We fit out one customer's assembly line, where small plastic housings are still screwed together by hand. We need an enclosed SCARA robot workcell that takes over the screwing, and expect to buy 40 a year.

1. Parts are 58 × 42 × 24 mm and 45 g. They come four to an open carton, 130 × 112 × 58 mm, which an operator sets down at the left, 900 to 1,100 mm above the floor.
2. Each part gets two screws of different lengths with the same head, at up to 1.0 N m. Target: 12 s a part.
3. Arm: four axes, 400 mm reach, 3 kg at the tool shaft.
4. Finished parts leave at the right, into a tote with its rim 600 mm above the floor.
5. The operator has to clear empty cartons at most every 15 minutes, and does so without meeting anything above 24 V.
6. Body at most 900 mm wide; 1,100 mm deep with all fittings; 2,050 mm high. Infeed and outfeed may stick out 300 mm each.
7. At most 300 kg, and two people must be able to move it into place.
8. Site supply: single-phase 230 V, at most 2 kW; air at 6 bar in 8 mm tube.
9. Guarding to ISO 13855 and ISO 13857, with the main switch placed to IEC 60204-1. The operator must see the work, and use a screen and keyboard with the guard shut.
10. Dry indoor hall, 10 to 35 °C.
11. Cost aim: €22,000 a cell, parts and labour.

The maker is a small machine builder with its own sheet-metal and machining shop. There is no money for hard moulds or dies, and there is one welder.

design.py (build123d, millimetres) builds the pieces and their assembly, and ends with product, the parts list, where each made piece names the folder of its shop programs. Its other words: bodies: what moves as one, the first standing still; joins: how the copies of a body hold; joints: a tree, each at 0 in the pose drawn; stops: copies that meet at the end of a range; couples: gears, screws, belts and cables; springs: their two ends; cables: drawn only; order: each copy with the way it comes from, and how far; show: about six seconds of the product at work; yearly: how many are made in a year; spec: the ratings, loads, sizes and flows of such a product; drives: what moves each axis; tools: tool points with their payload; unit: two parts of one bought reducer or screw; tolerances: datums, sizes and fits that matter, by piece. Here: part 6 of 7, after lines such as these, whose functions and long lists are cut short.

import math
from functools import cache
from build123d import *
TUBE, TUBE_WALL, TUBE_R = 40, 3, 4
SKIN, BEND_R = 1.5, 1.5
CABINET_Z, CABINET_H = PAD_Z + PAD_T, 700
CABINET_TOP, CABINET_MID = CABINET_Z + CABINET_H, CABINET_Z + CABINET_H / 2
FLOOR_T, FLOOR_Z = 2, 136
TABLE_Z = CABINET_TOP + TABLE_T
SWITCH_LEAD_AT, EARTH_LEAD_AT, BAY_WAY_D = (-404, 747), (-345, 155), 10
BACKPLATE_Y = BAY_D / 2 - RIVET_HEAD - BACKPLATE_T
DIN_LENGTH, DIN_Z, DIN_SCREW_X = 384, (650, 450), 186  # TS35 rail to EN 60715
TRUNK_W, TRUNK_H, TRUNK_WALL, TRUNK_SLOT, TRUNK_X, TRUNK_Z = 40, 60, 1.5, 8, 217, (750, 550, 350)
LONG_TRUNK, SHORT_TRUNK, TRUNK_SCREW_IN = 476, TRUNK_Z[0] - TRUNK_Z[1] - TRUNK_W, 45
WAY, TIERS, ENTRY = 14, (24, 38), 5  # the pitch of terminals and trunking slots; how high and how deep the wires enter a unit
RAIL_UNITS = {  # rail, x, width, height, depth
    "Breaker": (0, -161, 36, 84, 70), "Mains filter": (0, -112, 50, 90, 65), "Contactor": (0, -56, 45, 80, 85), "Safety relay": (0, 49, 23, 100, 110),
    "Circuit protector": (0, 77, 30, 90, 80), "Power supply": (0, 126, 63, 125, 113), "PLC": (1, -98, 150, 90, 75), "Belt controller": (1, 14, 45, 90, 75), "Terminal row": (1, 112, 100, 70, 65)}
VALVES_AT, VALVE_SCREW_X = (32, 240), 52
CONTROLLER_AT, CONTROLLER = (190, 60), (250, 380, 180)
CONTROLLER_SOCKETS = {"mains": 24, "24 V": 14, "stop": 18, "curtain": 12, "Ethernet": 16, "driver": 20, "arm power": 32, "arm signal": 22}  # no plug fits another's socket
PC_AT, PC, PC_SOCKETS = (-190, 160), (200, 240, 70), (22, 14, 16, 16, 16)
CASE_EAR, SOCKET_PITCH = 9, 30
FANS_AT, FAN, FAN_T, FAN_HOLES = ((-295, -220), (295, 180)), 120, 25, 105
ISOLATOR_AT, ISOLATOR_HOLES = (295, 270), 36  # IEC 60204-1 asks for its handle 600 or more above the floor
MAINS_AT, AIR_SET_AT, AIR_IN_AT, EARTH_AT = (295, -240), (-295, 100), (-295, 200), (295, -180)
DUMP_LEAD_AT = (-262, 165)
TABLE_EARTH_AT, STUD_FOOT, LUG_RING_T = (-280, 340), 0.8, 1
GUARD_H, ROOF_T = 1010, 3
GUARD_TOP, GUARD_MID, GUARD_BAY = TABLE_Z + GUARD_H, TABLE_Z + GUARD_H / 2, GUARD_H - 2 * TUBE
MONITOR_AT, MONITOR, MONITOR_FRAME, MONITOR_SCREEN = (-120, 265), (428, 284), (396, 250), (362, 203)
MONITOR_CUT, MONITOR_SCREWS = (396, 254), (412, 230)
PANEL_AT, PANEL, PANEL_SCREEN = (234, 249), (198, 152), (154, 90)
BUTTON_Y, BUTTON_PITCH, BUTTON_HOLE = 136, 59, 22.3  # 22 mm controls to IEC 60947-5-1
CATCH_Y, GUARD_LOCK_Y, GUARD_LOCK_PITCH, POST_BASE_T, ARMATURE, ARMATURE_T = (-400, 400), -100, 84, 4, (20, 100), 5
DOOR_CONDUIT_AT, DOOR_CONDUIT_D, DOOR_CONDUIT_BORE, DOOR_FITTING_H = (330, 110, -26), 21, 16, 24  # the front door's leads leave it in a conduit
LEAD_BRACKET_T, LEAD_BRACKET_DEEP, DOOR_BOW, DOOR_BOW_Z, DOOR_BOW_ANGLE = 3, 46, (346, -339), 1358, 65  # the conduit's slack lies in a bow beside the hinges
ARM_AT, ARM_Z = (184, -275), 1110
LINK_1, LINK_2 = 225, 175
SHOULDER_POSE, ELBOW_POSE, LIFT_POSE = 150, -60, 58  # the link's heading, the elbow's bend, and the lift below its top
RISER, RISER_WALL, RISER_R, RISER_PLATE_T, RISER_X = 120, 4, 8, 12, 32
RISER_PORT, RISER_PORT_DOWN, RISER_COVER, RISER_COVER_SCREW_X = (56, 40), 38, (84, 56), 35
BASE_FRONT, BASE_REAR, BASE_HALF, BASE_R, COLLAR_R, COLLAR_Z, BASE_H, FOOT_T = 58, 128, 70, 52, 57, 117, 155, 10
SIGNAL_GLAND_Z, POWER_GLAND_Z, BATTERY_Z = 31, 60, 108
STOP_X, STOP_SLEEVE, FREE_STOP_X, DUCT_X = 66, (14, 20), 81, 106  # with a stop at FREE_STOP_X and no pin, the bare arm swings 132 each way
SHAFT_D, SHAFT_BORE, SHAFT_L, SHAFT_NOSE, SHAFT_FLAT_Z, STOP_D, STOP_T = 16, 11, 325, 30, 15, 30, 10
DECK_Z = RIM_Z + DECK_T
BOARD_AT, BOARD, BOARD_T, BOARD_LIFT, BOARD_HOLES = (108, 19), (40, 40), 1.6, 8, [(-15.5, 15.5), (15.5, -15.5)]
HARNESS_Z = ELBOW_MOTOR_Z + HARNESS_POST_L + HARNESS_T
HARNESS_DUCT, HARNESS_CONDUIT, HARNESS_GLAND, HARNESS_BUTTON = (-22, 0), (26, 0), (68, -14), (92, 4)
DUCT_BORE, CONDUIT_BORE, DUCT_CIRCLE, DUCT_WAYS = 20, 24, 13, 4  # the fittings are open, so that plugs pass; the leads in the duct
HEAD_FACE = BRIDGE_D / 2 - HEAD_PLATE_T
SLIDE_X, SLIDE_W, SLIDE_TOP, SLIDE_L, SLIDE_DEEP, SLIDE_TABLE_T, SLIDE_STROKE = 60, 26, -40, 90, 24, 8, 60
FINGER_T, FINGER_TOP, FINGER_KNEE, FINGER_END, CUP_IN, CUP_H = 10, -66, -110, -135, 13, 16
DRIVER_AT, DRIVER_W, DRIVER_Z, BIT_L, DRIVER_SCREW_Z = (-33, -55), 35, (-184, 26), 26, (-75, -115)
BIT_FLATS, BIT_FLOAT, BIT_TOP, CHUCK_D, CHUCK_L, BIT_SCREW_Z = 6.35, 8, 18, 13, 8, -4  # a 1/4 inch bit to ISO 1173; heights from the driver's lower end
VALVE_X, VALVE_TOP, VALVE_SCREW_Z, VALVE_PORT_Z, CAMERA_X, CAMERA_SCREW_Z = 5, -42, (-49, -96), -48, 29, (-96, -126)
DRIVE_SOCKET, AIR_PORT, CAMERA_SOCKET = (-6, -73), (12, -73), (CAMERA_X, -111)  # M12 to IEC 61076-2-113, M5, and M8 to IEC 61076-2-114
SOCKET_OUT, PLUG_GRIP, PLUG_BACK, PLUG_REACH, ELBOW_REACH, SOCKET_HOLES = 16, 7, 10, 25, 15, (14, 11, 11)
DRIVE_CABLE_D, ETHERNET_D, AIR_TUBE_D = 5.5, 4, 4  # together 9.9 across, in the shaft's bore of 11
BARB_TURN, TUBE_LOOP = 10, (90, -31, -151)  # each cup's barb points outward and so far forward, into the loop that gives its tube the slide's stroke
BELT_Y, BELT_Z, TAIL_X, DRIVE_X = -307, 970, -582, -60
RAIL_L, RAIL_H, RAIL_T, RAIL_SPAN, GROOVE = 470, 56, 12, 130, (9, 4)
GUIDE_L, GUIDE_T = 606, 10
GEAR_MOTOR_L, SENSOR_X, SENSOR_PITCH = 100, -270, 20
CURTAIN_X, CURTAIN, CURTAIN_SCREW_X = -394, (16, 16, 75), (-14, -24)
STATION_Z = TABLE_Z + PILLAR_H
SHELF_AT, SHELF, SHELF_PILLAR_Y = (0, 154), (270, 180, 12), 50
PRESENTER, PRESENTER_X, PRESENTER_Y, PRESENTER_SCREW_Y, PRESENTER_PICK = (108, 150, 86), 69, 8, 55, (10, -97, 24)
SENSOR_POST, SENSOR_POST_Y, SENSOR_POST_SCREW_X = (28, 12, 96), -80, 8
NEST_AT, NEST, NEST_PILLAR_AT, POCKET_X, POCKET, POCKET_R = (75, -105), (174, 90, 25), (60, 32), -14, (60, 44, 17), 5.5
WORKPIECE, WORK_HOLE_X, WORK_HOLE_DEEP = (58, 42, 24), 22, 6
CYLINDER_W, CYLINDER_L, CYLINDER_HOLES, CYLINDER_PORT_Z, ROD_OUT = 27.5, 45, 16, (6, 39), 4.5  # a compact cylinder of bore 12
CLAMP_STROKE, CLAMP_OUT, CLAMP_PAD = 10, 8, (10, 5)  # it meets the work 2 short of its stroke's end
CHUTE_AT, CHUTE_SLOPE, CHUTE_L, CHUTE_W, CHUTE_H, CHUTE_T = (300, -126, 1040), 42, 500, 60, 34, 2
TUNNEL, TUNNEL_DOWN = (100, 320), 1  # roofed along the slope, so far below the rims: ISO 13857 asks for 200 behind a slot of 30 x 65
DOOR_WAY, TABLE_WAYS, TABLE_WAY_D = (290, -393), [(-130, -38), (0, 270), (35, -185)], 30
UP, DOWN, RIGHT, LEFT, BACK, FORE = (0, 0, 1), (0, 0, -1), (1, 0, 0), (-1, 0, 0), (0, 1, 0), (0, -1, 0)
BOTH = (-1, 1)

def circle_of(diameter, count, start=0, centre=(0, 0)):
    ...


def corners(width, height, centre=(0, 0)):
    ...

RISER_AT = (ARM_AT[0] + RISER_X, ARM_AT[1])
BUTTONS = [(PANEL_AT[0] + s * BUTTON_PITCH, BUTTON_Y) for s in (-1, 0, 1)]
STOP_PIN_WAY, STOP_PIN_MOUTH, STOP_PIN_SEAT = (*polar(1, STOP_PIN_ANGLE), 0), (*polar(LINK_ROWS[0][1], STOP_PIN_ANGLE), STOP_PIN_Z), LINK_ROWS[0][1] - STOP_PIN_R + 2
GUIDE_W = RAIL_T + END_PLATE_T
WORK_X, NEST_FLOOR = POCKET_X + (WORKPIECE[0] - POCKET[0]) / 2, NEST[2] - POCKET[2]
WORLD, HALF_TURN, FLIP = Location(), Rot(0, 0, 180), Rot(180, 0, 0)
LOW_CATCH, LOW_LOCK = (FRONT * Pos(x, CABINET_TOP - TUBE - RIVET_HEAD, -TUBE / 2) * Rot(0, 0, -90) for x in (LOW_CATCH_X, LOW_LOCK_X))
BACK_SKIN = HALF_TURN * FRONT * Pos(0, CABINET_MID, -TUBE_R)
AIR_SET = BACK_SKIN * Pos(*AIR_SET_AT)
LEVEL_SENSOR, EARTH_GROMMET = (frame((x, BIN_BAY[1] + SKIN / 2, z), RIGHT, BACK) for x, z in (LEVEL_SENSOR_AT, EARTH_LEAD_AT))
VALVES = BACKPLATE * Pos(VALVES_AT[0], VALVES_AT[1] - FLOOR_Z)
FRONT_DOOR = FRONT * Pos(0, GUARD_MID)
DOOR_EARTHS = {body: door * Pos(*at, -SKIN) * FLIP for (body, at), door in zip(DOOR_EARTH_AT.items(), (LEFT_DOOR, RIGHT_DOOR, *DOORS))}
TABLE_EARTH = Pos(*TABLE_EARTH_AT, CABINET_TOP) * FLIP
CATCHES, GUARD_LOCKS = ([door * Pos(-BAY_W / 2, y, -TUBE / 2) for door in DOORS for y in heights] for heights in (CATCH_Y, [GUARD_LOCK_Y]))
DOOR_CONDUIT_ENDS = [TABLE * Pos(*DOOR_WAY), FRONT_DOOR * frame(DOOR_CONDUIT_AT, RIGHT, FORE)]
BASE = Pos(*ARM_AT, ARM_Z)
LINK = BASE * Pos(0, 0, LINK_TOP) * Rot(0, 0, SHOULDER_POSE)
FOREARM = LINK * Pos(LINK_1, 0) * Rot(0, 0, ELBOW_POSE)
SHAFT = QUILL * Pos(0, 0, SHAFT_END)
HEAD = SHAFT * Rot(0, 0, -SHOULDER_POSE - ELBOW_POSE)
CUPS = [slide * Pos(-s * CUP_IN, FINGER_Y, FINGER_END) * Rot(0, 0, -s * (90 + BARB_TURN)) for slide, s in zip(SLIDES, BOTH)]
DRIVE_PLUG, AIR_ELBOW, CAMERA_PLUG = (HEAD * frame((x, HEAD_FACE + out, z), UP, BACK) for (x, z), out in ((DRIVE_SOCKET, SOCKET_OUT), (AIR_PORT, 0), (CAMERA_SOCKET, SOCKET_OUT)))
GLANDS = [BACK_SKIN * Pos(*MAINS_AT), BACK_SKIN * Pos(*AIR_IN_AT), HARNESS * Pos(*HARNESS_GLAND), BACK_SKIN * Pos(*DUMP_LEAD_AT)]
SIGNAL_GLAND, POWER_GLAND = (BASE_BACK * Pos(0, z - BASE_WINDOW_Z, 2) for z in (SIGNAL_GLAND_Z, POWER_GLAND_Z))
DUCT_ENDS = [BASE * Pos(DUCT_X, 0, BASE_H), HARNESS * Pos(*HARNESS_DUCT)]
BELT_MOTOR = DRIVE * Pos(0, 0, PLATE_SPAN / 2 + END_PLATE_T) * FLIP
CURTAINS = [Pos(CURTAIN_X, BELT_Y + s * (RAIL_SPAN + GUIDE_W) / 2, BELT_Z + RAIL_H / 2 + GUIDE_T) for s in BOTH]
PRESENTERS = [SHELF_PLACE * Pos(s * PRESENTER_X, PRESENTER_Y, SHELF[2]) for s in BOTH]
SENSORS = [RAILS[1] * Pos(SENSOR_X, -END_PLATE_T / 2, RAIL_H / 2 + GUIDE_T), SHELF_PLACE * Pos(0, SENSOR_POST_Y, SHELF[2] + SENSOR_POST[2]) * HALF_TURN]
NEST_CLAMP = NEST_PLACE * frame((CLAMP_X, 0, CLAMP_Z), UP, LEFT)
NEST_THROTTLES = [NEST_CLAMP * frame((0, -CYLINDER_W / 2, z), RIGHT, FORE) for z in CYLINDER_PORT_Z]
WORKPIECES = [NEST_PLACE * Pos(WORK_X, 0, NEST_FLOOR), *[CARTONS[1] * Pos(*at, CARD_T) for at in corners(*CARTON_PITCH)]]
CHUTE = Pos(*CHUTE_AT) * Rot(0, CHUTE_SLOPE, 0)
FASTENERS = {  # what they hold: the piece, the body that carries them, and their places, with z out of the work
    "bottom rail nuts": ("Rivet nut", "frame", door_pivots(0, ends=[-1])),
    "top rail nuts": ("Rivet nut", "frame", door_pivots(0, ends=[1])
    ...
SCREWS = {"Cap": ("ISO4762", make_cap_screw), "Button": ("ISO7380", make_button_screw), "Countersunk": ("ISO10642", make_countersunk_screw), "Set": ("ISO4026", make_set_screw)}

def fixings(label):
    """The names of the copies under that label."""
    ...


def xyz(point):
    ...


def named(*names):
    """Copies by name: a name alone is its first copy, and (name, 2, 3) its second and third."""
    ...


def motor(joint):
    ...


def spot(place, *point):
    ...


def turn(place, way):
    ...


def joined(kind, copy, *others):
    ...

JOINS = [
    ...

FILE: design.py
    *joined("weld", "Riser column-1", "Riser foot", "Riser top"),
    *joined("weld", "Front door-1", ("Flap stay", 1, 2), "Door stile", ("Door rail", 1, 2, 3), "Lead bracket"),
    *joined("weld", "Rear door-1", ("Door stile", 2), ("Door rail", 4, 5, 6)),
    *joined("weld", "Left door-1", "Armature rest"),
    *joined("weld", "Door stile-1", ("Door rail", 1, 2)),
    *joined("weld", "Door stile-2", ("Door rail", 4, 5)),
    *joined("weld", "Door rail-3", "Lead bracket"),
    *joined("weld", "Bin wall-1", "Cabinet floor", "Centre bar", ("Cross rail", 2), ("Side rail", 4), "Carton hopper"),
    *[[*fixings(f"{body} earth stud"), f"{body.capitalize()}-1", "weld"] for body in DOOR_EARTHS],
    *[[nut, f"Cross rail-{k}", "stake"] for k, rail in ((1, "bottom"), (2, "top"), (4, "rear")) for nut in fixings(f"{rail} rail nuts")],
    *[[nut, tube, "stake"] for tube, body in (("Door stile-1", "front door"), ("Door stile-2", "rear door"), ("Armature rest-1", "left door")) for nut in fixings(f"{body} stile nuts")],
    *[[sheet, stud, "press"] for sheet, label in (("Back skin-1", "earth stud"), ("Front door-1", "front door studs"), ("Front door-1", "flap box studs"), ("Rear door-1", "rear door studs")) for stud in fixings(label)],
    *[[piece, nut, "press"] for piece, label in (("Front door-1", "front door nuts"), ("Rear door-1", "rear door nuts"), ("Forearm cover-1", "cover inserts"), ("Belt bed-1", "bed nuts"), ("Chute-1", "chute nuts"),
                                               ("Cabinet floor-1", "floor nuts"), ("Backplate-1", "backplate nuts")) for nut in fixings(label)],
    *joined("press", "Table-1", ("Table grommet", 1, 2, 3), ("Dowel", 3, 4)),
    *joined("press", "Bin wall-1", ("Wall grommet", 1, 2)),
    *joined("press", "Riser cover-1", "Port grommet"),
    *joined("press", "Shaft-1", "Cable bush", ("Bumper", 1, 2)),
    *joined("press", "Head hub-1", "Hub bush"),
    *joined("press", "Driver block-1", ("Driver dowel", 1, 2, 3), "Diamond pin"),
    *joined("press", "First link-1", "Stop pin"),
    *joined("press", "Riser top-1", ("Dowel", 1, 2)),
    *joined("press", "Idler shaft-1", ("Idler inner ring", 1, 2)),
    *joined("press", "Tail roller-1", ("Tail outer ring", 1, 2)),
    *joined("press", "Drive roller-1", ("Drive inner ring", 1, 2)),
    *joined("snap", "DIN rail-1", "Breaker", "Mains filter", ("Contactor", 1, 2), "Safety relay", "Circuit protector", "Power supply"),
    *joined("snap", "DIN rail-2", "PLC", "Belt controller", "Terminal row"),
    *joined("snap", "Guard post-1", ("Post strip", 1, 5)),
    *joined("snap", "Guard post-2", ("Post strip", 2), ("Low strip", 2), ("Middle strip", 2), ("High strip", 2)),
    *joined("snap", "Guard post-3", ("Post strip", 3), "Low strip", "Middle strip", "High strip"),
    *joined("snap", "Guard post-4", ("Post strip", 4, 6)),
    *[[f"Guard {kind.lower()} rail-{k}", f"{kind} strip-{k}", "snap"] for kind in ("Cross", "Side") for k in (1, 2, 3, 4)],
    *joined("clamp", "Touch panel case-1", ("Panel clamp", 1, 2, 3, 4)),
    *joined("clamp", "Shaft-1", ("Stop collar", 1, 2), "Head hub", "Hub cap"),
    *joined("glue", "Monitor case-1", "Monitor frame", "Monitor screen"),  # bonded by their makers
    *joined("glue", "Touch panel case-1", "Touch panel screen"),
    *joined("glue", "Idler housing-1", ("Idler outer ring", 1, 2)),  # retaining compound, which sets with the shaft in place and leaves the bearings their play
    *joined("rests", "Conveyor belt-1", ("Carton", 1, 2)),
    *joined("rests", "Carton-1", "Carton lid"),
    *joined("rests", "Carton-2", ("Workpiece", 2, 3, 4, 5)),
    *joined("rests", "Nest-1", "Workpiece"),
    *joined("rests", "Cabinet floor-1", "Carton bin"),
]


# ================================================================ order of assembly
def put(way, travel, *names):
    return {"put": named(*names), "from": xyz(way), "travel": travel}


def first(*names):
    return {"put": named(*names)}


def group(name, way, travel, *steps):
    """Built aside, then put in as one."""
    return [{"group": name, "steps": list(steps)}, {"put": [f"@{name}"], "from": xyz(way), "travel": travel}]


def fix(*labels, way=None, travel=None, then=()):
    """The fasteners under these labels, each along its own axis; after that, its way out goes on by the moves in then."""
    steps = []
    for label in labels:
        piece, _, places = FASTENERS[label]
        ways = {}
        for name, place in zip(fixings(label), places):
            ways.setdefault(tuple(xyz(way or turn(place, UP))), []).append(name)
        length = int(piece.split("x")[-1]) if piece.split()[0] in SCREWS else 12
        out = travel or length + 3
        steps += [{"put": names, **({"path": [xyz(Vector(side) * out), *then]} if then else {"from": list(side), "travel": out})} for side, names in ways.items()]
    return steps


def looped(*names):
    return [{"put": [copy], "in_place": "threaded"} for copy in named(*names)]


def pull(k, way, body):
    return [put(way, 25, ("Pull frame", k), ("Pull pocket", k)), *fix(f"{body} pull")]


def earth(body, *parts):
    return fix(*[f"{body} earth {part}" for part in parts])


CABINET_ORDER = [
    first("Leg"), put(RIGHT, 50, ("Cross rail", 1, 2)), put(RIGHT, 50, ("Leg", 3)), put(BACK, 50, ("Side rail", 1, 2, 3, 4)), put(BACK, 50, ("Leg", 2, 4)), put(BACK, 50, ("Cross rail", 3, 4)),
    put(DOWN, 20, ("Corner pad", 1, 2, 3, 4)), *group("floor", UP, 700, first("Cabinet floor"), *fix("floor nuts")),
    {"put": named("Bin wall"), "path": [[TUBE, TUBE, 0], [0, 0, CABINET_H]]}, put(UP, 180, "Carton hopper"), put(UP, 20, ("Table lug", 1, 2, 3, 4)), put(FORE, 30, "Centre bar"),
    put(RIGHT, 20, ("Panel lug", *range(1, 7))), put(LEFT, 20, ("Panel lug", *range(7, 13))), put(BACK, 20, "Back skin"), *fix("earth stud", way=BACK, travel=15), *fix("earth lug", "earth nut", travel=80),
    *fix("bottom rail nuts", "top rail nuts", "rear rail nuts"), put(RIGHT, 10, "Wall grommet"), put(BACK, 15, ("Wall grommet", 2), "Level sensor"), put(FORE, 15, "Level sensor nut"),
    put(DOWN, 15, *[(part, 1, 2, 3, 4) for part in ("Castor fork", "Castor wheel")]), *fix("castors"),
    *[step for k in (1, 2, 3, 4) for step in group(f"foot {k}", DOWN, 40, first(("Levelling foot", k)), put(UP, 50, ("Foot nut", k)))],
    {"put": named(("Fan", 1, 2)), "path": [[0, -FAN, 0], [0, 0, CABINET_H]]}, put(BACK, 20, ("Fan filter", 1, 2)), *fix("fans", "fan nuts"), {"put": named("Isolator"), "path": [[0, -FAN, 0], [0, 0, CABINET_H]]}, put(BACK, 20, "Isolator knob"), *fix("isolator"),
    put(BACK, 20, "Air set"), *fix("air set"), put(BACK, 20, ("Cable gland", 1, 2, 4)), put(FORE, 80, ("Gland nut", 1, 2, 4)),
    *group("backplate", FORE, 150, first("Backplate"), *fix("backplate nuts"), put(FORE, 20, ("DIN rail", 1, 2)), *fix("DIN rails"), put(FORE, 20, "Valve island"), *fix("valves"),
           put(FORE, 20, "Breaker", "Mains filter", ("Contactor", 1, 2), "Safety relay", "Circuit protector", "Power supply", "PLC", "Belt controller", "Terminal row"),
           put(FORE, 20, ("Long trunking", 1, 2, 3)), put(FORE, 70, ("Short trunking", 1, 2, 3, 4)), *fix("trunking"), put(FORE, 20, ("Long trunking lid", 1, 2, 3)), put(FORE, 20, ("Short trunking lid", 1, 2, 3, 4))),
    *fix("backplate foot", "backplate top"), put(UP, 700, "Robot controller", "Computer"), *fix("cases"),
    put(DOWN, 20, "Door catch", ("Guard lock", 3)), *fix("low catch", "low lock"), {"put": named("Carton bin"), "path": [[0, 0, 6], [0, -400, 0]]},
    *group("left door", FORE, 40, first("Left door"), put(BACK, 35, "Armature rest"), *earth("left door", "stud", "lug", "nut"), *fix("left door stile nuts"), put(BACK, 20, ("Armature", 3)), *fix("left door armature"),
           *pull(1, FORE, "left door")),
    *fix("left washer", way=FORE, travel=20), *fix("left sleeves", "left pivots", then=[[0, 110, 0], [0, 0, CABINET_H]]),
    *group("right door", FORE, 40, first("Right door"), *earth("right door", "stud", "lug", "nut"), put(FORE, 30, "Latch housing", "Latch handle"), *fix("latch")),
    *fix("right washer", way=FORE, travel=20), *fix("right sleeves", "right pivots"), put(BACK, 20, "Latch cam"),
    *group("table", UP, 50, first("Table"), *fix("table earth lug", "table earth"), put(UP, 20, ("Table grommet", 1, 2, 3), "Door conduit fitting", ("Dowel", 3, 4)), put(UP, 20, ("Guard post", 1, 2, 3, 4), ("Pillar", 1, 2, 3, 4)), *fix("under the table")), *fix("table"),
    *[step for k in (1, 3) for step in group(f"cross rail {k}", UP, GUARD_H, first(("Guard cross rail", k)), *fix(f"cross rail {k}"))],
    *[step for k, side in ((1, 1), (3, 2)) for step in group(f"side rail {k}", UP, GUARD_H, first(("Guard side rail", k)), *fix(f"side rail {k}"), put(UP, 20, ("Mullion", side)), *fix(f"mullion foot {side}"))],
]
UP_SLOPE, UNDER_SLOPE = turn(CHUTE, LEFT), turn(CHUTE, DOWN)
STATION_ORDER = [
    put(UP, GUARD_H, "Outfeed pane", "Sill pane"), put(UP, 30, "Chute foot"), *fix("chute foot"),
    *group("chute", UP_SLOPE, CHUTE_L - TUNNEL[0] + 30, first("Chute"), *fix("chute nuts"), put(-UNDER_SLOPE, 10, "Chute roof"), put(FORE, 20, "Chute cheek"), put(BACK, 20, ("Chute cheek", 2)), *fix("chute")),
    *fix("cheeks"), put(UNDER_SLOPE, 30, "Chute rod"), *fix("chute rod"),
    # The endless belt slides on from the front, over bed and rollers, before the front rail and its plates go on.
    *group("conveyor", UP, 100,
           first("Belt bed"), *fix("bed nuts"), put(BACK, 20, ("Conveyor rail", 2)), *fix("belt bed 2"), put(BACK, 20, ("Tail plate", 2), ("Drive plate", 2)), *fix("end plates 2"),
           *group("drive end", FORE, 170, first("Drive roller"), put(FORE, 10, "Drive outer ring", "Drive inner ring"), put(BACK, 10, ("Drive outer ring", 2), ("Drive inner ring", 2))),
           *group("tail end", FORE, 180, first("Tail roller"), put(FORE, 15, "Tail outer ring", "Tail inner ring"), put(BACK, 15, ("Tail outer ring", 2), ("Tail inner ring", 2)),
                  put(BACK, 180, "Tail axle"), put(FORE, 30, "Axle spacer"), put(BACK, 30, ("Axle spacer", 2))),
           put(FORE, 160, "Conveyor belt"), put(FORE, 20, "Conveyor rail"), *fix("belt bed 1"), put(FORE, 20, "Tail plate", "Drive plate"), *fix("end plates 1"),
           *fix("belt tension"), put(BACK, 35, "Gear motor", "Gear motor shaft"), *fix("belt motor", "drive roller"),
           put(UP, 20, ("Belt guide", 1, 2)), *fix("guides"), put(UP, 20, "Photo sensor", "Curtain sender", "Curtain receiver"), *fix("sensor 1", "curtains"), put(DOWN, 20, ("Belt stand", 1, 2)), *fix("stand heads")),
    *fix("stand feet"),
    *group("shelf", UP, 50, first("Shelf"), put(UP, 20, "Sensor post", ("Screw presenter", 1, 2), ("Presenter keypad", 1, 2)), *fix("under the shelf"), put(UP, 20, ("Photo sensor", 2)), *fix("sensor 2")),
    *fix("shelf"),
    *group("nest", UP, 30, first("Nest"), *group("clamp", UP, 30, first("Nest cylinder", "Nest cylinder rod"), put(LEFT, 10, "Clamp pad"), put(FORE, 10, ("Speed controller", 5, 6))), *fix("nest clamp")), *fix("nest"),
    *group("riser", UP, 50, first("Riser foot"), put(UP, 20, "Riser column"), put(UP, 20, "Riser top"), put(UP, 25, ("Dowel", 1, 2)), put(FORE, 10, "Riser cover"), *fix("riser cover"), put(FORE, 15, "Port grommet")), *fix("riser"),
]
FOREARM_ORDER = [
    first("Forearm"),
    *group("elbow motor", UP, 60, first(*motor("Elbow")), put(DOWN, 35, ("Motor O-ring", 2)), put(DOWN, 25, "Elbow wave generator"), *fix("elbow wave")), *fix("elbow motor"),
    put(DOWN, 40, "Elbow O-ring"), put(DOWN, 45, "Elbow circular spline", "Elbow bearing ring", "Elbow flexspline", "Elbow output"), *fix("elbow reducer"),
    put(UP, 90, "Nut bearing ring", "Spline nut"), *fix("spline ring"), put(UP, 40, "Spline pulley"), *fix("spline pulley"),
    # The belts are laid round the nuts' pulleys while the forearm is open. The small pulleys come down into them with their units slid toward the shaft;
    # each unit is then pulled back in its slots, the idler first, until the span that shows between deck and tower has its pitch.
    *looped("Second wrist belt"),
    *group("tower", UP, 60, first("Nut tower"), put(UP, 30, ("Nut bearing ring", 2), "Screw nut"), *fix("screw ring"), put(DOWN, 50, "Screw pulley"), *fix("screw pulley"), *looped("Lift belt")), *fix("tower"),
    *group("deck", UP, 60, first("Motor deck"),
           *group("lift motor", UP, 35, first(*motor("Lift"), "Lift brake"), put(DOWN, 25, "Lift pulley"), *fix("lift pulley")),
           *group("wrist motor", UP, 35, first(*motor("Wrist")), put(DOWN, 25, "Wrist pulley"), *fix("wrist pulley")),
           # Each bearing is pressed on by its inner ring, and slides in the housing.
           *group("idler", UP, 60, first("Idler shaft"), put(DOWN, 80, ("Idler outer ring", 2), ("Idler inner ring", 2)), put(DOWN, 80, "Idler sleeve"), put(DOWN, 80, "Idler housing"), put(DOWN, 55, "Idler outer ring", "Idler inner ring")),
           put(DOWN, 50, ("Clamp ring", 1, 2, 3)), *fix("deck units"), put(DOWN, 50, "Idler spacer"), put(DOWN, 45, "Large idler pulley"), put(DOWN, 25, "Small idler pulley"), *fix("idler pulleys"),
           *looped("First wrist belt"), *fix("board spacers"), put(UP, 20, "Brake board"), *fix("board")),
    *fix("deck"),
    put(UP, 220, "Shaft"), put(DOWN, 50, "Bumper"), put(DOWN, 45, "Stop collar"), put(UP, 25, ("Bumper", 2)), put(UP, 20, ("Stop collar", 2)), put(UP, 15, "Cable bush"),
]
ARM_ORDER = [
    put(UP, 20, "Base"), *fix("base"),
    *group("shoulder drive", UP, 150, first("Motor flange"), put(DOWN, 10, "Motor O-ring"), put(DOWN, 35, *motor("Shoulder")), *fix("shoulder motor"), put(UP, 25, "Shoulder wave generator"), *fix("shoulder wave"), put(UP, 25, "Shoulder O-ring"),
           put(UP, 25, "Shoulder circular spline", "Shoulder bearing ring", "Shoulder flexspline", "Shoulder output")),
    *fix("shoulder reducer"), put(UP, 10, "Stop sleeve"), *fix("shoulder stop"), put(UP, 15, "Duct fitting"),
    *group("base plate", RIGHT, 25, first("Base plate"), put(LEFT, 20, "Encoder battery"), *fix("battery"), put(RIGHT, 15, "Signal gland", "Power gland"), put(LEFT, 15, ("Gland nut", 5), "Power gland nut")), *fix("base plate"),
    put(UP, 10, "Conduit bracket"), *fix("conduit bracket"), put(UP, 15, "Conduit fitting"), put(DOWN, 15, "Conduit nut"),
    *group("links", UP, 60, *FOREARM_ORDER, *group("first link", DOWN, 30, first("First link"), put(turn(LINK, STOP_PIN_WAY), 25, "Stop pin"), *fix("elbow stops", "link plugs")), *fix("elbow output")),
    *fix("shoulder output"), put(UP, 10, "Link cap"), *fix("link cap"),
    put(UP, 10, ("Harness post", 1, 2)),
    *group("harness plate", UP, 30, first("Harness plate"), put(UP, 25, ("Duct fitting", 2), ("Conduit fitting", 2), ("Cable gland", 3), "Release button", "Release button cap"),
           put(DOWN, 20, "Duct nut", ("Conduit nut", 2), ("Gland nut", 3), "Release nut")),
    *fix("harness plate"),
    # Duct and conduit pass the cover's window; it slides down them once the motors are plugged in.
    *group("cover", UP, 210, first("Forearm cover"), *fix("cover inserts")),
    *fix("cover tab", "cover nose"),
    *group("head", DOWN, 30, first("Head plate"), put(FORE, 20, ("Slide body", 1, 2), ("Slide table", 1, 2), ("Slide sensor", 1, 2), "Ejector", "Camera", "Lens"), *fix("head units"), put(BACK, 15, "Air elbow"),
           put(LEFT, 10, ("Speed controller", 1, 2)), put(RIGHT, 10, ("Speed controller", 3, 4)),
           put(FORE, 20, ("Finger", 1, 2)), *fix("left finger", "right finger"), put(DOWN, 10, ("Vacuum cup", 1, 2)),
           put(UP, 20, "Head bridge"), *fix("head plate"), *group("hub", UP, 15, first("Head hub"), put(DOWN, 15, "Hub bush")), *fix("bridge"),
           *group("driver block", FORE, 70, first("Driver block"), put(BACK, 10, ("Driver dowel", 1, 2)), put(FORE, 10, ("Driver dowel", 3), "Diamond pin")),  # its lands stand square to the line between the pins
           *group("driver", FORE, 20, first("Driver", "Driver spindle"), put(DOWN, 70, "Bit spring"), put(DOWN, 30, "Bit"), *fix("bit")), *fix("driver")),
    put(BACK, 20, "Hub cap"), *fix("hub cap", "hub"),
    # The three lines are drawn down the shaft and out through the plate's window; their plugs are wired on there.
    put(BACK, 15, "Drive plug", "Camera plug"),
]
GUARD_ORDER = [
    # The mid rail is tightened through the mullion before the infeed pane covers its key hole.
    put(UP, GUARD_H, "Low pane"), *group("mid rail", UP, GUARD_H, first("Mid rail"), *fix("mid rail")), put(UP, GUARD_H, "High pane", "Infeed pane", "Front pane"),
    *fix("hinge nuts", "catch nuts", way=UP, travel=GUARD_H),
    put(RIGHT, 20, ("Guard catch", 1, 2), "Guard lock"), put(LEFT, 20, ("Guard catch", 3, 4), ("Guard lock", 2)), *fix("catches"),
    *[step for kind in ("cross", "side") for k in (2, 4) for step in group(f"{kind} rail {k}", UP, 60, first((f"Guard {kind} rail", k)), *fix(f"{kind} rail {k}"))],
    *fix("mullion heads"), put(UP, 20, "Roof"), *fix("roof"),
    put(LEFT, 10, ("Post strip", 1, 2), ("Side strip", 1, 2)), put(RIGHT, 10, ("Post strip", 3, 4), ("Side strip", 4)), put(RIGHT, 10, ("Side strip", 3)),
    *[put(way, 10, ("Post strip", 4 + k), ("Cross strip", 2 * k - 1, 2 * k), ("Low strip", k), ("Middle strip", k), ("High strip", k)) for k, way in ((1, FORE), (2, BACK))],
    put(UP, 20, ("Carton", 1, 2), "Workpiece"), put(UP, 10, "Carton lid"), put(UP, 60, ("Workpiece", 2, 3, 4, 5)),
    *group("rear door", BACK, 40, first("Rear door"), put(FORE, 35, ("Door stile", 2)), put(FORE, 35, ("Door rail", 4, 5, 6)), *earth("rear door", "stud", "lug", "nut"),
           *fix("rear door studs", way=BACK, travel=15), *fix("rear door nuts", "rear door stile nuts"), put(FORE, 20, "Rear window", ("Armature", 2)), *fix("rear door window", "rear door armature"), *pull(3, BACK, "rear door"),
           put(BACK, 10, ("Post leaf", 3, 4), ("Door leaf", 3, 4)), *fix("rear door hinges")),
    *group("front door", FORE, 60, first("Front door"), put(BACK, 35, "Door stile"), put(BACK, 35, ("Door rail", 1, 2, 3)), put(BACK, 25, ("Flap stay", 1, 2), "Lead bracket"), *earth("front door", "stud", "lug", "nut"),
           *fix("front door studs", "flap box studs", way=FORE, travel=15), *fix("front door nuts", "front door stile nuts"), put(BACK, 20, "Front window", "Armature"), *fix("front door window", "front door armature"),
           *pull(2, FORE, "front door"), put(DOWN, 15, ("Door conduit fitting", 2)), put(UP, 15, ("Power gland nut", 2)),
           put(FORE, 50, "Monitor case", "Monitor frame", "Monitor screen"), *fix("monitor"), put(FORE, 40, "Touch panel case", "Touch panel screen"), put(DOWN, 6, ("Panel clamp", 3, 4)), put(UP, 6, ("Panel clamp", 1, 2)),
           put(FORE, 10, "Stop disc", ("Legend plate", 1, 2)), put(FORE, 40, "Stop button", "Stop mushroom", ("Push button", 1, 2), ("Push button cap", 1, 2)), put(BACK, 35, "Stop contacts", ("Button nut", 1, 2)),
           put(FORE, 30, "Flap"), *fix("flap washers", way=FORE, travel=20), *fix("flap pivots", travel=15), *fix("flap nuts"), put(FORE, 15, "Lock barrel", "Lock plug"), put(BACK, 15, "Lock nut"), put(BACK, 15, "Lock cam"),
           put(BACK, 40, "Flap box"), *fix("flap box"), put(FORE, 10, ("Post leaf", 1, 2), ("Door leaf", 1, 2)), *fix("front door hinges")),
    *fix("hinges"),
    # The cabinet is wired through its open sides.
    put(RIGHT, 20, "Side skin"), put(LEFT, 20, ("Side skin", 2)), *fix("side skins"),
]


# ================================================================ work
def over(point, tool, heading=0, bend=-1):
    """The joint angles that bring a tool of the head over a point, with the head turned to a heading."""
    dx, dy, _ = point - tool.rotate(Axis.Z, heading) - BASE.position
    elbow = bend * math.acos((dx * dx + dy * dy - LINK_1 ** 2 - LINK_2 ** 2) / (2 * LINK_1 * LINK_2))
    shoulder = math.degrees(math.atan2(dy, dx) - math.atan2(LINK_2 * math.sin(elbow), LINK_1 + LINK_2 * math.cos(elbow))) % 360 - SHOULDER_POSE
    elbow = math.degrees(elbow) - ELBOW_POSE
    return {"shoulder": round(shoulder, 1), "elbow": round(elbow, 1), "wrist": round(heading - shoulder - elbow, 1)}


def down_to(point, tool):
    return {"lift": round(point.Z - tool.Z - HEAD.position.Z, 1)}


def beat(seconds, *moves):
    return {"move": {name: value for move in moves for name, value in move.items()}, "seconds": seconds}


LEFT_CUP, RIGHT_CUP = (spot(cup, 0, 0, -CUP_H - SLIDE_STROKE) - HEAD.position for cup in CUPS)
BIT = Vector(*DRIVER_AT, DRIVER_Z[0] - BIT_L)
IN_NEST, IN_CARTON = (spot(WORKPIECES[k], 0, 0, WORKPIECE[2]) for k in (0, -1))
AT_SCREW, AT_HOLE = spot(PRESENTERS[1], *PRESENTER_PICK) + Vector(0, 0, 1), IN_NEST + Vector(-WORK_HOLE_X, 0, 0)
OVER_POCKET, OVER_CHUTE = IN_NEST + Vector(POCKET_X - WORK_X, 0, 0), Vector(CHUTE_AT) + Vector(-3, 0, 5)
DRAWN_IN = LEFT_CUP + Vector(0, 0, SLIDE_STROKE)
RAISED = {"lift": LIFT_POSE - 2, "bit": 0, "left slide": 0, "right slide": 0}
# Nothing that moves comes within KEEP_OUT of the curtain, for either presenter and any of the carton's four cells: the elbow changes sides behind the nest, and the head comes to the carton and leaves it
# by one point beside the belt, turned so that the picking cup is its nearest part to the infeed.
PICK_HEADING, UNLOAD_HEADING = -110, 90
UNLOAD_OFFSET = 5  # the left cup grips the part so far off its middle, so that the part's end clears the chuck when the slide is drawn in
UNLOAD_GRIP = IN_NEST + Vector(UNLOAD_OFFSET, 0, 0)
BEHIND_NEST = {"shoulder": 85 - SHOULDER_POSE, "elbow": 45 - ELBOW_POSE, "wrist": -65}  # so turned, the head carries the part past the sensor post and not over it
BESIDE_BELT = over(Vector(DRIVE_X, -200), RIGHT_CUP, PICK_HEADING, 1)
SHOW = [
    beat(0.3, RAISED, {"belt": 70, "nest clamp": CLAMP_OUT}),
    beat(0.35, BEHIND_NEST),
    beat(0.25, BESIDE_BELT),
    beat(0.2, over(IN_CARTON, RIGHT_CUP, PICK_HEADING, 1)),
    beat(0.25, down_to(IN_CARTON, RIGHT_CUP), {"right slide": SLIDE_STROKE}),
    beat(0.25, RAISED),
    beat(0.2, BESIDE_BELT),
    beat(0.25, BEHIND_NEST),
    beat(0.4, over(OVER_POCKET, RIGHT_CUP, PICK_HEADING)),
    beat(0.25, down_to(OVER_POCKET, RIGHT_CUP), {"right slide": SLIDE_STROKE}),
    beat(0.25, RAISED, {"nest clamp": 0}),
    beat(0.4, over(AT_SCREW, BIT, -180)),
    beat(0.25, down_to(AT_SCREW, BIT)),
    beat(0.25, RAISED),
    beat(0.5, over(AT_HOLE, BIT)),
    beat(0.25, down_to(AT_HOLE, BIT)),
    beat(0.1, down_to(AT_HOLE - Vector(0, 0, BIT_FLOAT - 1), BIT), {"bit": BIT_FLOAT - 1}),
    {**beat(0.4, {"bit": BIT_FLOAT - 1 - WORK_HOLE_DEEP / 2, "spindle": 2160}), "steady": True},
    beat(0.2, {"lift": 20, "bit": 0, "nest clamp": CLAMP_OUT}),
    beat(0.3, over(UNLOAD_GRIP, LEFT_CUP, UNLOAD_HEADING)),
    beat(0.25, down_to(UNLOAD_GRIP, LEFT_CUP), {"left slide": SLIDE_STROKE}),
    beat(0.25, RAISED),
    beat(0.5, over(OVER_CHUTE, LEFT_CUP, UNLOAD_HEADING)),
    beat(0.25, down_to(OVER_CHUTE, DRAWN_IN)),
    beat(0.25, RAISED),
    beat(0.4, {"shoulder": 0, "elbow": 0, "wrist": 0}),
    beat(0.2, {"lift": 0, "nest clamp": 0}),
]


def run(body, place, *points):
    return [(body, spot(place, *p)) for p in points]


def fixed(*points):
    return run("frame", WORLD, *points)

def cable(d, finish, *runs):
    """A cable through the corners of its runs; it rounds each with a radius of three and a half diameters."""
    route = [corner for part in runs for corner in part]
    legs = [b[1] - a[1] for a, b in zip(route, route[1:])]
    wanted = [0, *[max(3.5 * d * math.tan(math.radians(a.get_angle(b)) / 2), 2) for a, b in zip(legs, legs[1:])], 0]
    room = [min(1, (leg.length - 0.5) / (a + b + 0.01)) for leg, a, b in zip(legs, wanted, wanted[1:])]
    through = [(*route[0], legs[0])]
    for k, (body, corner) in enumerate(route[1:-1]):
        reach = wanted[k + 1] * min(room[k:k + 2])
        through += [(body, corner + leg.normalized() * (s * reach), leg) for s, leg in zip(BOTH, legs[k:])]
    through.append((*route[-1], legs[-1]))
    return {"d": d, "finish": finish, "through": [[body, xyz(at), xyz(way.normalized())] for body, at, way in through]}


def arch(d, *ends):
    """A free span through (body, place, point, heading)."""
    return {"d": d, "finish": SHEATH, "through": [[body, xyz(spot(place, *at)), xyz(turn(place, way).normalized())] for body, place, at, way in ends]}


def slot(row, way, tier):
    """The point in a trunking behind one of its slots."""
    return way * WAY, BACKPLATE_Y - TIERS[tier], TRUNK_Z[row] + 4 * (way % 3 - 1)


def terminal(name, side, way, tier=0):
    """A lead's end: the trunking that it enters, and its corners from a terminal in a unit's top or bottom to there."""
    rail, _, _, high, _ = RAIL_UNITS[name]
    row = rail + (side < 0)
    x, y, z = slot(row, way, tier)
    return row, fixed((x, y, DIN_Z[rail] + side * (high / 2 - ENTRY)), (x, y, z))


def from_below(way, tier, *runs):
    """A lead's end that rises into the bottom trunking."""
    return 2, [corner for part in runs for corner in part] + fixed(slot(2, way, tier))


def from_side(row, *runs):
    """A lead's end that comes in by a trunking's open end."""
    return row, [corner for part in runs for corner in part]


def seat_in(hole, seat):
    """A grommet has five seats for leads: four round its middle, and that. The door's conduit has its five in a ring."""
    return (circle_of(DOOR_CONDUIT_BORE - 6.4, 5, 0, hole) if hole is DOOR_WAY else [*corners(10, 10, hole), hole])[seat]


def from_table(hole, seat, lane, *runs):
    """A lead's end that comes down through a grommet, and runs under the table to the top trunking."""
    x, y = seat_in(hole, seat)
    z, side = TRUNK_Z[0] + 4 * lane - 12, x if hole is DOOR_WAY else math.copysign(LONG_TRUNK / 2 + 30 + 6 * lane, hole[0])
    return from_side(0, *runs, fixed((x, y, z), *[(side, y, z)] * (side != x), (side, BACKPLATE_Y - 52 + 6 * lane, z)))


def wired(d, finish, start, end, upright=15, deep=30):
    """A lead between two ends; it changes rows by the upright trunking behind that slot."""
    change = [(upright * WAY, BACKPLATE_Y - deep, TRUNK_Z[row]) for row in (start[0], end[0]) if start[0] != end[0]]
    return cable(d, finish, start[1], fixed(*change), end[1][::-1])


def over_grommet(hole, seat, z):
    return fixed((*seat_in(hole, seat), z))


def socket(case, size, count, k, out):
    x, y, z = case[0] + SOCKET_PITCH * (k - (count - 1) / 2), case[1] - size[1] / 2 - 14, FLOOR_Z + size[2] / 2
    return fixed((x, y, z), (x, y - out, z))


def at_controller(name, out=50):
    return socket(CONTROLLER_AT, CONTROLLER, len(CONTROLLER_SOCKETS), list(CONTROLLER_SOCKETS).index(name), out)


def at_computer(k, out):
    return socket(PC_AT, PC, len(PC_SOCKETS), k, out)


def from_earth(body):
    """From the lug on a door's earth stud, away from the sheet."""
    return run(body, DOOR_EARTHS[body], (0, 4.5, STUD_FOOT + 1), (0, 22, 4), (0, 40, 26))


def along_floor(way, tier, start, lane=None):
    """From a socket, along the cabinet's floor and up to the bottom trunking; a lane takes it past the bin's bay."""
    (x, y, _), z, near = slot(2, way, tier), FLOOR_Z + 6 + 7 * tier, start[-1][1].Y
    return from_below(way, tier, start, fixed(*([(lane, near, z), (lane, 120, z), (x, 240, z)] if lane else [(x, near, z)]), (x, y, z)))


def from_valve(k):
    """An air tube from a port of the valve island, up beside the backplate to its lane under the table."""
    x, out, side = (-31, -11, 21)[k], 130 - 10 * k, 255 + 10 * k
    return run("frame", VALVES, (x, -20, 50), (x, -20, out), (side - VALVES_AT[0], -20, out)) + fixed((side, BACKPLATE_Y - out, TUBE_LANES[k]))


def up_riser(x, y, z, above):
    """From under the table, up the riser and out of its port into the conduit."""
    x, y = RISER_AT[0] + x, RISER_AT[1] + y
    return fixed((x, y, z), (x, y, PORT_Z + above), (x, RISER_AT[1] - RISER / 2 - 8, PORT_Z + above))


def in_door(*points):
    return run("front door", FRONT_DOOR, *points)


def below_conduit(seat, lane):
    """A door lead's way in the cabinet, from the conduit's fitting on the table."""
    return from_table(DOOR_WAY, seat, lane, over_grommet(DOOR_WAY, seat, TABLE_Z + DOOR_FITTING_H / 2))


def door_lead(seat, below, *runs):
    """A lead from its unit on the front door, down into the fitting that clamps it, through the conduit, and on as below."""
    aside, d = Vector(seat_in(DOOR_WAY, seat)) - Vector(DOOR_WAY), below["d"]
    above = cable(d, below["finish"], *runs, run("front door", DOOR_CONDUIT_ENDS[1], (aside.X, -aside.Y, -30 - 2 * d), (aside.X, -aside.Y, DOOR_FITTING_H / 2)))
    inside = [[body, xyz(Vector(at) + aside), way] for body, at, way in door_conduit()["through"][1:-1]]
    return {**below, "through": above["through"] + inside + below["through"]}


def door_conduit():
    """It is 75 longer than the straight way, of which the door takes 30 when it is wide open."""
    (x, y, z), (bow_x, bow_y) = DOOR_CONDUIT_ENDS[1].position, DOOR_BOW
    leg = (bow_y - y) / math.sin(math.radians(DOOR_BOW_ANGLE))
    drop = leg * math.cos(math.radians(DOOR_BOW_ANGLE))
    return cable(DOOR_CONDUIT_D, SHEATH, run("front door", WORLD, (x, y, z - DOOR_FITTING_H / 2), (x, y, DOOR_BOW_Z)),
                 fixed((bow_x, bow_y, DOOR_BOW_Z - drop), (bow_x, bow_y, DOOR_BOW_Z - drop - leg), (x, y, DOOR_BOW_Z - 2 * drop - leg), (x, y, 1010), (*DOOR_WAY, 890), (*DOOR_WAY, TABLE_Z + DOOR_FITTING_H / 2)))


def in_forearm(*points):
    return run("forearm", FOREARM, *points)


def from_duct(k, z):
    at = circle_of(DUCT_CIRCLE, DUCT_WAYS, 0, HARNESS_DUCT)[k]
    return in_forearm((*at, HARNESS_Z + 16), (*at, z))


def to_head(d, finish, a, b, turns, plug, end):
    """One of the head's lines, at a and b from the middle of the bundle: out of the conduit, under the harness plate, up through the gland, down the shaft, and by its turns in the head to its plug."""
    (cx, cy), (gx, gy), dip = HARNESS_CONDUIT, HARNESS_GLAND, HARNESS_Z - 30 + a
    span = arch(d, ("forearm", GLANDS[2], (-a, b, 20), UP), ("forearm", FOREARM, ((gx + LINK_2) / 2, gy / 2 + b, 375 + a), (1, 0.13, 0)), ("shaft", SHAFT, (a, b, SHAFT_L + 12), DOWN))
    tail = cable(d, finish, run("shaft", HEAD, (-b, a, 0), (-b, a, turns[0][2]), *turns), run("shaft", plug, end))
    return [cable(d, finish, in_forearm((cx + a, cy + b, HARNESS_Z + 16), (cx + a, cy + b, dip), (gx - a, gy + b, dip), (gx - a, gy + b, HARNESS_Z + 20))),
            {**tail, "through": span["through"] + tail["through"]}]


def to_cup(s, side, cup):
    """A cup's tube: from the ejector, out in front of the finger, and round a hairpin into the barb. It is 165 long, and the slide's full stroke takes 150."""
    x, y, z = TUBE_LOOP
    return cable(AIR_TUBE_D, SHEATH, run("shaft", HEAD, (3 * s, 0, -124), (3 * s, 0, z + 12), (20 * s, y, z), (x * s, y, z)), run(f"{side} slide", cup, (0, (x - SLIDE_X + CUP_IN) / math.cos(math.radians(BARB_TURN)), -4), (0, 11, -4)))


def from_lock(k, corner):
    """Out of a guard lock's underside, and down its post to the table."""
    half = GUARD_LOCK_PITCH / 2 - 8
    return run("frame", GUARD_LOCKS[k], (12, -half, -32), (12, LYING_Z - GUARD_MID - GUARD_LOCK_Y, -32)) + fixed(corner)


def from_curtain(k, seat, lane):
    """Down beside the conveyor's rail, in through the pane's opening under the guide, and along the table."""
    s, outside, inside = BOTH[k], -20 - 8 * k, 56 + 8 * k
    out, low = s * (GUIDE_W / 2 + 5), -GUIDE_T - RAIL_H + 8
    return from_table(BELT_WAY, seat, lane, run("frame", CURTAINS[k], (-CURTAIN[0] / 2, 0, 40), (outside, 0, 40), (outside, out, 14), (outside, out, -20), (outside, s * 7, low), (inside - 20, s * 7, low), (inside, s * 7, LYING_Z - BELT_Z - RAIL_H / 2 - GUIDE_T)),
                      fixed((CURTAIN_X + inside, seat_in(BELT_WAY, seat)[1] + 12, LYING_Z)), over_grommet(BELT_WAY, seat, LYING_Z))


SHEATH, GREY, CONTROL, EARTH, AIR = "black rubber", "grey plastic", "blue plastic", "green plastic", "#9fb4bd plastic"
BELT_WAY, SHELF_WAY, NEST_WAY = TABLE_WAYS
PORT_Z, LYING_Z, BOARD_TOP = ARM_Z - RISER_PLATE_T - RISER_PORT_DOWN, TABLE_Z + 16, DECK_Z + BOARD_LIFT + BOARD_T
ISOLATOR, TUBE_LANES = BACK_SKIN * Pos(*ISOLATOR_AT, -SKIN), (722, 714, 706)

MAINS_D = 7.5  # 1.5 mm2 cores, for the C16 breaker
FEED_D = 7  # 2 x 1.5 mm2, for the whole 10 A of the 24 V supply, ahead of the fuses
PLUG_Y = HEAD_FACE + SOCKET_OUT + PLUG_BACK
HEAD_LINES = [  # drive cable, Ethernet and air tube
    (DRIVE_CABLE_D, SHEATH, 0, 2.2, [(DRIVE_SOCKET[0], PLUG_Y, -29)], DRIVE_PLUG, (PLUG_REACH - 6, 0, PLUG_BACK)),
    (ETHERNET_D, SHEATH, 2.05, -2.2, [(6, PLUG_Y - 3, -27), (CAMERA_X, PLUG_Y, -42)], CAMERA_PLUG, (PLUG_REACH - 6, 0, PLUG_BACK)),
    (AIR_TUBE_D, SHEATH, -2.05, -2.2, [(AIR_PORT[0], PLUG_Y, -36)], AIR_ELBOW, (ELBOW_REACH - 6, 0, SOCKET_OUT + PLUG_BACK))]
# Supply: 230 V 16 A by the mains gland, isolator, breaker and filter, then by two poles of two contactors in series to the robot controller, and straight to the 24 V 10 A supply.
# 24 V passes four electronic fuses of 4 A. One feeds the touch panel. By the terminal row, one feeds the computer, which feeds the monitor, and one PLC, safety relay, guard locks,
# light curtain, presenters, sensors, fans and the controller's logic, which so keeps its positions and the brake's release while a door is open.
# The fourth is the switched rail: by the third poles of both contactors it feeds the belt driver (3 A), the valve island and the air set's dump valve.
# Earth: from the mains cable to the back skin's stud and the earth terminals, and from those to each door, the table, the supply and the controller, which earths the arm.
# Stop button and all three guard locks, the bin door's among them, run in two channels to the safety relay. Its instant contacts make the controller brake the arm and cut the tool supply;
# 0.3 s later its delayed ones drop both contactors, which cuts all nine drives: the servos, the belt, and the air of clamp and slides. The mirror contacts lie in the reset circuit.
# The guard locks let go only once the contactors have dropped. The two push buttons reset the relay and start the PLC, which reads its state.
# The light curtain across the infeed holds arm and head in a safe stop while a carton or a hand is in it. The controller's zone monitoring keeps them 240 from its field
# in every direction, over the belt behind KEEP_OUT_X, and its speed monitoring lets them stop there within 0.1 s (ISO 13855).
# The level sensor over the bin makes the PLC call the operator and hold the belt. The bin's bay holds nothing above 24 V; the switchgear stays behind the locked right door.
# Robot controller: drives 1 to 4 (2.8, 1.6, 1.1 and 1.1 A, three times that at peak) and the lift's brake output by the power cable (18 x 0.75 mm2), their encoders by the signal cable.
# Both are fast in the base's glands, and have unlike plugs at the controller; their cores run on to each motor's plug. The 3.6 V battery backs all four encoders.
# The brake board takes 24 V and the brake output, and feeds the brake (0.3 A) from either that or the release button.
# Head: the drive cable (2 x 0.5 mm2 for the screwdriver's 48 V 2.1 A, 24 V and a CAN pair for it and the valve block), the camera's slim Ethernet and a 4 mm air tube
# run in the conduit, down the hollow shaft and through the head's plate, to an M12 plug, an M8 plug and a push-in elbow on its back.
# Air: 6 bar by the air set to the valve island, whose first valve feeds both ports of the nest cylinder, and whose second the head's valve block. Each cable holds the feed and the return of its load.
CABLES = [
    # mains and earth
    cable(10, SHEATH, run("frame", GLANDS[0], (0, 0, 70), (0, 0, -46)), run("frame", ISOLATOR, (0, -24, -46 + SKIN))),
    wired(MAINS_D, GREY, from_side(1, run("frame", ISOLATOR, (0, 10, -55), (0, 10, -90), (0, TRUNK_Z[1] - CABINET_MID - ISOLATOR_AT[1], -76))), terminal("Breaker", -1, -12, 1)),
    wired(MAINS_D, GREY, terminal("Breaker", 1, -12), terminal("Mains filter", 1, -9)),
    wired(MAINS_D, GREY, terminal("Mains filter", -1, -8), terminal("Contactor", -1, -5)),
    wired(MAINS_D, GREY, terminal("Contactor", 1, -4), terminal("Contactor", 1, 0)),
    wired(MAINS_D, GREY, terminal("Mains filter", -1, -9, 1), terminal("Power supply", -1, 8, 1)),
    wired(MAINS_D, GREY, terminal("Contactor", -1, -1), along_floor(-2, 0, at_controller("mains", 40), 26), -15, 14),
    wired(3, EARTH, from_side(2, run("frame", BACK_SKIN, (EARTH_AT[0] - 4.5, EARTH_AT[1], -2), (EARTH_AT[0] - 24, EARTH_AT[1], -4), (EARTH_AT[0] - 24, EARTH_AT[1], -56), (EARTH_AT[0] - 24, TRUNK_Z[2] - CABINET_MID, -56))),
          terminal("Terminal row", -1, 5)),
    cable(3, EARTH, run("frame", BACK_SKIN, (MAINS_AT[0], MAINS_AT[1] + 4, -24), (MAINS_AT[0], MAINS_AT[1] + 26, -24), (EARTH_AT[0], EARTH_AT[1] - 20, -4), (EARTH_AT[0], EARTH_AT[1] - 4.5, -2))),
    *[wired(3, EARTH, along_floor(15 * s, 0, from_earth(f"{side} door") + fixed((335 * s, -385, 220), *[(-s * EARTH_LEAD_AT[0], y, EARTH_LEAD_AT[1]) for y in (-340, 295)])), terminal("Terminal row", -1, 10, k))
      for k, (s, side) in enumerate(zip(BOTH, ("left", "right")))],
    wired(3, EARTH, terminal("Terminal row", 1, 11, 1), from_table(SHELF_WAY, 4, -1, from_earth("rear door"), fixed((-330, 422, 1200), (-330, 350, 1130), (-330, 422, 1060), (-330, 422, 930), (-310, 385, LYING_Z), (-310, SHELF_WAY[1], LYING_Z)), over_grommet(SHELF_WAY, 4, LYING_Z)), 16, 52),
    wired(3, EARTH, terminal("Terminal row", -1, 8), from_side(0, run("frame", TABLE_EARTH, (-4.5, 0, 1), (-25, 0, 4), (-25, 0, 38), (-25, -55, 38))), -16, 14),
    # 24 V and signals in the cabinet
    wired(FEED_D, CONTROL, terminal("Power supply", 1, 10), terminal("Circuit protector", 1, 6)),
    wired(5, CONTROL, terminal("Circuit protector", -1, 6, 1), terminal("Terminal row", 1, 5, 1)),
    wired(3, CONTROL, terminal("Safety relay", -1, 4), terminal("PLC", 1, -3, 1)),
    wired(4, CONTROL, terminal("Terminal row", -1, 8, 1), along_floor(-1, 1, at_controller("24 V", 50), 38)),
    wired(4, CONTROL, terminal("Safety relay", -1, 3, 1), along_floor(-4, 0, at_controller("stop", 58), 6), 16, 30),
    wired(3, CONTROL, terminal("Terminal row", 1, 6), terminal("Safety relay", -1, 3)),
    wired(3, CONTROL, terminal("Safety relay", 1, 3), terminal("Contactor", 1, 1)),
    wired(3, CONTROL, terminal("Safety relay", 1, 3, 1), terminal("Contactor", 1, -3, 1)),
    wired(5, CONTROL, terminal("Terminal row", 1, 7), terminal("PLC", 1, -2)),
    # the switched 24 V rail
    wired(4, CONTROL, terminal("Circuit protector", -1, 5), terminal("Contactor", -1, -3)),
    wired(4, CONTROL, terminal("Contactor", 1, -5, 1), terminal("Contactor", 1, -1, 1)),
    wired(4, CONTROL, terminal("Contactor", -1, 1, 1), terminal("Belt controller", 1, 2, 1)),
    wired(3, CONTROL, terminal("Contactor", -1, 0, 1), from_below(2, 1, run("frame", VALVES, (2 * WAY - VALVES_AT[0], 55, TIERS[1]))), -16, 24),
    wired(4, SHEATH, terminal("Contactor", -1, 1), from_side(1, run("frame", AIR_SET, (22, 12, 44), (DUMP_LEAD_AT[0] - AIR_SET_AT[0], 12, 44)), run("frame", GLANDS[3], (0, 0, 44), (0, 0, -60), (0, TRUNK_Z[1] - CABINET_MID - DUMP_LEAD_AT[1], -60)))),
    # signals
    wired(3, CONTROL, terminal("PLC", -1, -2, 1), terminal("Belt controller", -1, 0, 1)),
    wired(4, CONTROL, terminal("PLC", -1, -6, 1), from_below(3, 1, run("frame", VALVES, (3 * WAY - VALVES_AT[0], 55, TIERS[1])))),
    wired(5, CONTROL, terminal("PLC", -1, -12), along_floor(-5, 0, at_computer(2, 45))),
    wired(5, CONTROL, terminal("Terminal row", -1, 7, 1), along_floor(-5, 1, at_computer(1, 60))),
    cable(5, CONTROL, at_computer(3, 72), fixed((4, -46, 200), (4, -222, 226)), at_controller("Ethernet", 78)[::-1]),
    *[wired(3, SHEATH, from_side(row, run("frame", BACK_SKIN, (x + dx, y, 1 - SKIN - FAN_T), (x + dx, y, -56), (x + dx, TRUNK_Z[row] - CABINET_MID, -56))), terminal("Terminal row", 3 - 2 * row, 9, 1))
      for (x, y), dx, row in zip(FANS_AT, (30, -30), (2, 1))],
    # air
    cable(8, AIR, run("frame", AIR_SET, (-16, 0, 28), (-58, 0, 28), (-58, 100, 56)), run("frame", GLANDS[1], (0, 0, 56), (0, 0, -72)),
          run("frame", VALVES, (-AIR_IN_AT[0] - VALVES_AT[0], 0, 34), (170, 0, 34), (110, 0, 15), (42, 0, 15))),
    *[cable(4, AIR, from_valve(k), over_grommet(NEST_WAY, 3 * k, TUBE_LANES[k]), over_grommet(NEST_WAY, 3 * k, 1038 - 8 * k), run("frame", port, (80 - 8 * k, 0, 46), (45, 0, 10), (12, 0, 10)))
      for k, port in enumerate(NEST_THROTTLES)],
    cable(HEAD_LINES[2][0], AIR, from_valve(2), up_riser(-22, 10, TUBE_LANES[2], 0)),
    # conveyor, light curtain, nest, presenters and the doors' locks
    wired(3, SHEATH, terminal("Terminal row", 1, 6, 1), from_curtain(0, 3, 1), -15, 52),
    wired(4, SHEATH, along_floor(-3, 1, at_controller("curtain", 66), 15), from_curtain(1, 4, 3), -15, 44),
    wired(3, SHEATH, terminal("PLC", 1, -7), from_table(NEST_WAY, 2, 1, run("frame", NEST_CLAMP, (8, -CYLINDER_W / 2, CYLINDER_L / 2), (8, -40, CYLINDER_L / 2), (20, -62, CYLINDER_L / 2)), over_grommet(NEST_WAY, 2, 960)), 16, 36),
    wired(4, GREY, terminal("Safety relay", -1, 3), from_side(0, run("frame", LOW_LOCK, (12, GUARD_LOCK_PITCH / 2 - 8, -26)), fixed((330, *SWITCH_LEAD_AT), (330, BACKPLATE_Y - 28, SWITCH_LEAD_AT[1]))), 15, 52),
    wired(4, SHEATH, terminal("PLC", 1, -9), from_side(0, run("frame", LEVEL_SENSOR, (0, 0, 45), (0, 0, 90)), fixed((-256, 30, 730), (-256, BACKPLATE_Y - 16, 744))), -15, 24),
    wired(5, SHEATH, terminal("Belt controller", 1, 1), from_table(BELT_WAY, 2, 0, run("frame", BELT_MOTOR, (-20, 0, 13 - GEAR_MOTOR_L), (-50, 0, 13 - GEAR_MOTOR_L)), over_grommet(BELT_WAY, 2, BELT_Z)), -16, 44),
    wired(3, SHEATH, terminal("PLC", 1, -8), from_table(BELT_WAY, 0, 2, run("frame", SENSORS[0], (0, -6, 13), (0, -30, 13), (50, -30, 13), (50, -30, LYING_Z - BELT_Z - 38)), over_grommet(BELT_WAY, 0, LYING_Z)), -16, 32),
    wired(4, GREY, terminal("Safety relay", 1, 4), from_table(BELT_WAY, 1, 4, from_lock(0, (-348, BELT_WAY[1] + 5, LYING_Z)), over_grommet(BELT_WAY, 1, LYING_Z))),
    wired(4, GREY, terminal("Safety relay", 1, 4, 1), from_table(SHELF_WAY, 3, 3, from_lock(1, (348, SHELF_WAY[1] + 5, LYING_Z)), over_grommet(SHELF_WAY, 3, LYING_Z))),
    *[wired(4, SHEATH, terminal("Terminal row", 1, 8 + k), from_table(SHELF_WAY, 2 * k, k, run("frame", place, (0, PRESENTER[1] / 2, 20), (0, PRESENTER[1] / 2 + 28, 20)), over_grommet(SHELF_WAY, 2 * k, STATION_Z + SHELF[2] + 20)), 15, 14 + 8 * k)
      for k, place in enumerate(PRESENTERS)],
    wired(3, SHEATH, terminal("PLC", 1, -6), from_table(SHELF_WAY, 1, 2, run("frame", SENSORS[1], (0, -6, 13), (0, -28, 13), (0, -28, 6 - SENSOR_POST[2])), over_grommet(SHELF_WAY, 1, STATION_Z + SHELF[2] + 6)), 15, 44),
    # the front door's conduit and its five leads: panel supply, panel data, monitor, stop and push buttons, earth
    door_conduit(),
    door_lead(2, wired(6, SHEATH, below_conduit(2, 6), terminal("Circuit protector", 1, 5, 1)), in_door((300, PANEL_AT[1], -32), (300, PANEL_AT[1], -58), (320, PANEL_AT[1] - 60, -52))),
    door_lead(1, wired(4, CONTROL, below_conduit(1, 5), terminal("PLC", 1, -4, 1), 16, 20), in_door((270, PANEL_AT[1], -32), (270, PANEL_AT[1], -70), (330, PANEL_AT[1] - 50, -64))),
    door_lead(0, cable(6, SHEATH, over_grommet(DOOR_WAY, 0, TABLE_Z + DOOR_FITTING_H / 2), over_grommet(DOOR_WAY, 0, 778), fixed((seat_in(DOOR_WAY, 0)[0], -4, 778), (PC_AT[0] - 2 * SOCKET_PITCH, -4, 778)), at_computer(0, 30)[::-1]),
              in_door((MONITOR_AT[0] + MONITOR_CUT[0] / 2 - 1, 345, -24), (340, 345, -30), (340, 200, -30))),
    door_lead(3, wired(5, SHEATH, below_conduit(3, 4), terminal("Safety relay", -1, 4, 1), 16, 40), in_door((PANEL_AT[0], BUTTON_Y + 22, -38), (PANEL_AT[0], BUTTON_Y + 44, -38), (300, BUTTON_Y + 44, -38))),
    door_lead(4, wired(3, EARTH, below_conduit(4, 3), terminal("Terminal row", 1, 11), 16, 14), from_earth("front door")[:2], in_door((336, 355, -12), (336, 190, -12))),
    *[cable(3, SHEATH, in_door((PANEL_AT[0] + 8 * s, BUTTON_Y, -SKIN - 42), (PANEL_AT[0] + 8 * s, BUTTON_Y, -56), (*at, -56), (*at, -30))) for s, at in zip(BOTH, BUTTONS[::2])],
    # the arm's power and signal cables, and their ways inside
    *[cable(d, SHEATH, at_controller(name, 50), fixed((RISER_AT[0] + 17, RISER_AT[1] - 14 * k, 600), (RISER_AT[0] + 17, RISER_AT[1] - 14 * k, PORT_Z + 7 - 14 * k),
                                                      (RISER_AT[0] + 17, -385 - 14 * k, PORT_Z + 7 - 14 * k), (364, -385 - 14 * k, PORT_Z + 40 - 14 * k)), run("frame", gland, (0, 0, 50), (0, 0, -9)))
      for k, (d, name, gland) in enumerate(((12, "arm power", POWER_GLAND), (9, "arm signal", SIGNAL_GLAND)))],
    *[cable(d, SHEATH, run("frame", gland, (-4 * s, 0, -9), (-4 * s, 0, -50)), run("frame", BASE, (56, -4 * s, 27), (30, -4 * s, 27))) for d, s, gland in ((5, -1, SIGNAL_GLAND), (6, 1, POWER_GLAND))],
    *[cable(d, SHEATH, run("frame", gland, (4 * s, 0, -9), (4 * s, 0, -42)), run("frame", BASE, (92, 10 * s, 104), (DUCT_X, 4.5 * s, 132), (DUCT_X, 4.5 * s, BASE_H + 16))) for d, s, gland in ((5, -1, SIGNAL_GLAND), (9, 1, POWER_GLAND))],
    cable(3, SHEATH, run("frame", BASE, (BASE_REAR - 14, 0, BATTERY_Z), (70, 0, BATTERY_Z - 18), (45, 10, 31), (30, 10, 31))),
    cable(3, SHEATH, run("frame", BASE, (BASE_REAR - 9, -6, BATTERY_Z + 9), (BASE_REAR - 12, -6, 130), (DUCT_X + 6, -4, 140), (DUCT_X + 6, -4, BASE_H + 16))),
    arch(28, ("frame", DUCT_ENDS[0], (0, 0, 17), UP), ("first link", LINK, (70, 20, 410), RIGHT), ("forearm", DUCT_ENDS[1], (0, 0, 17), DOWN)),
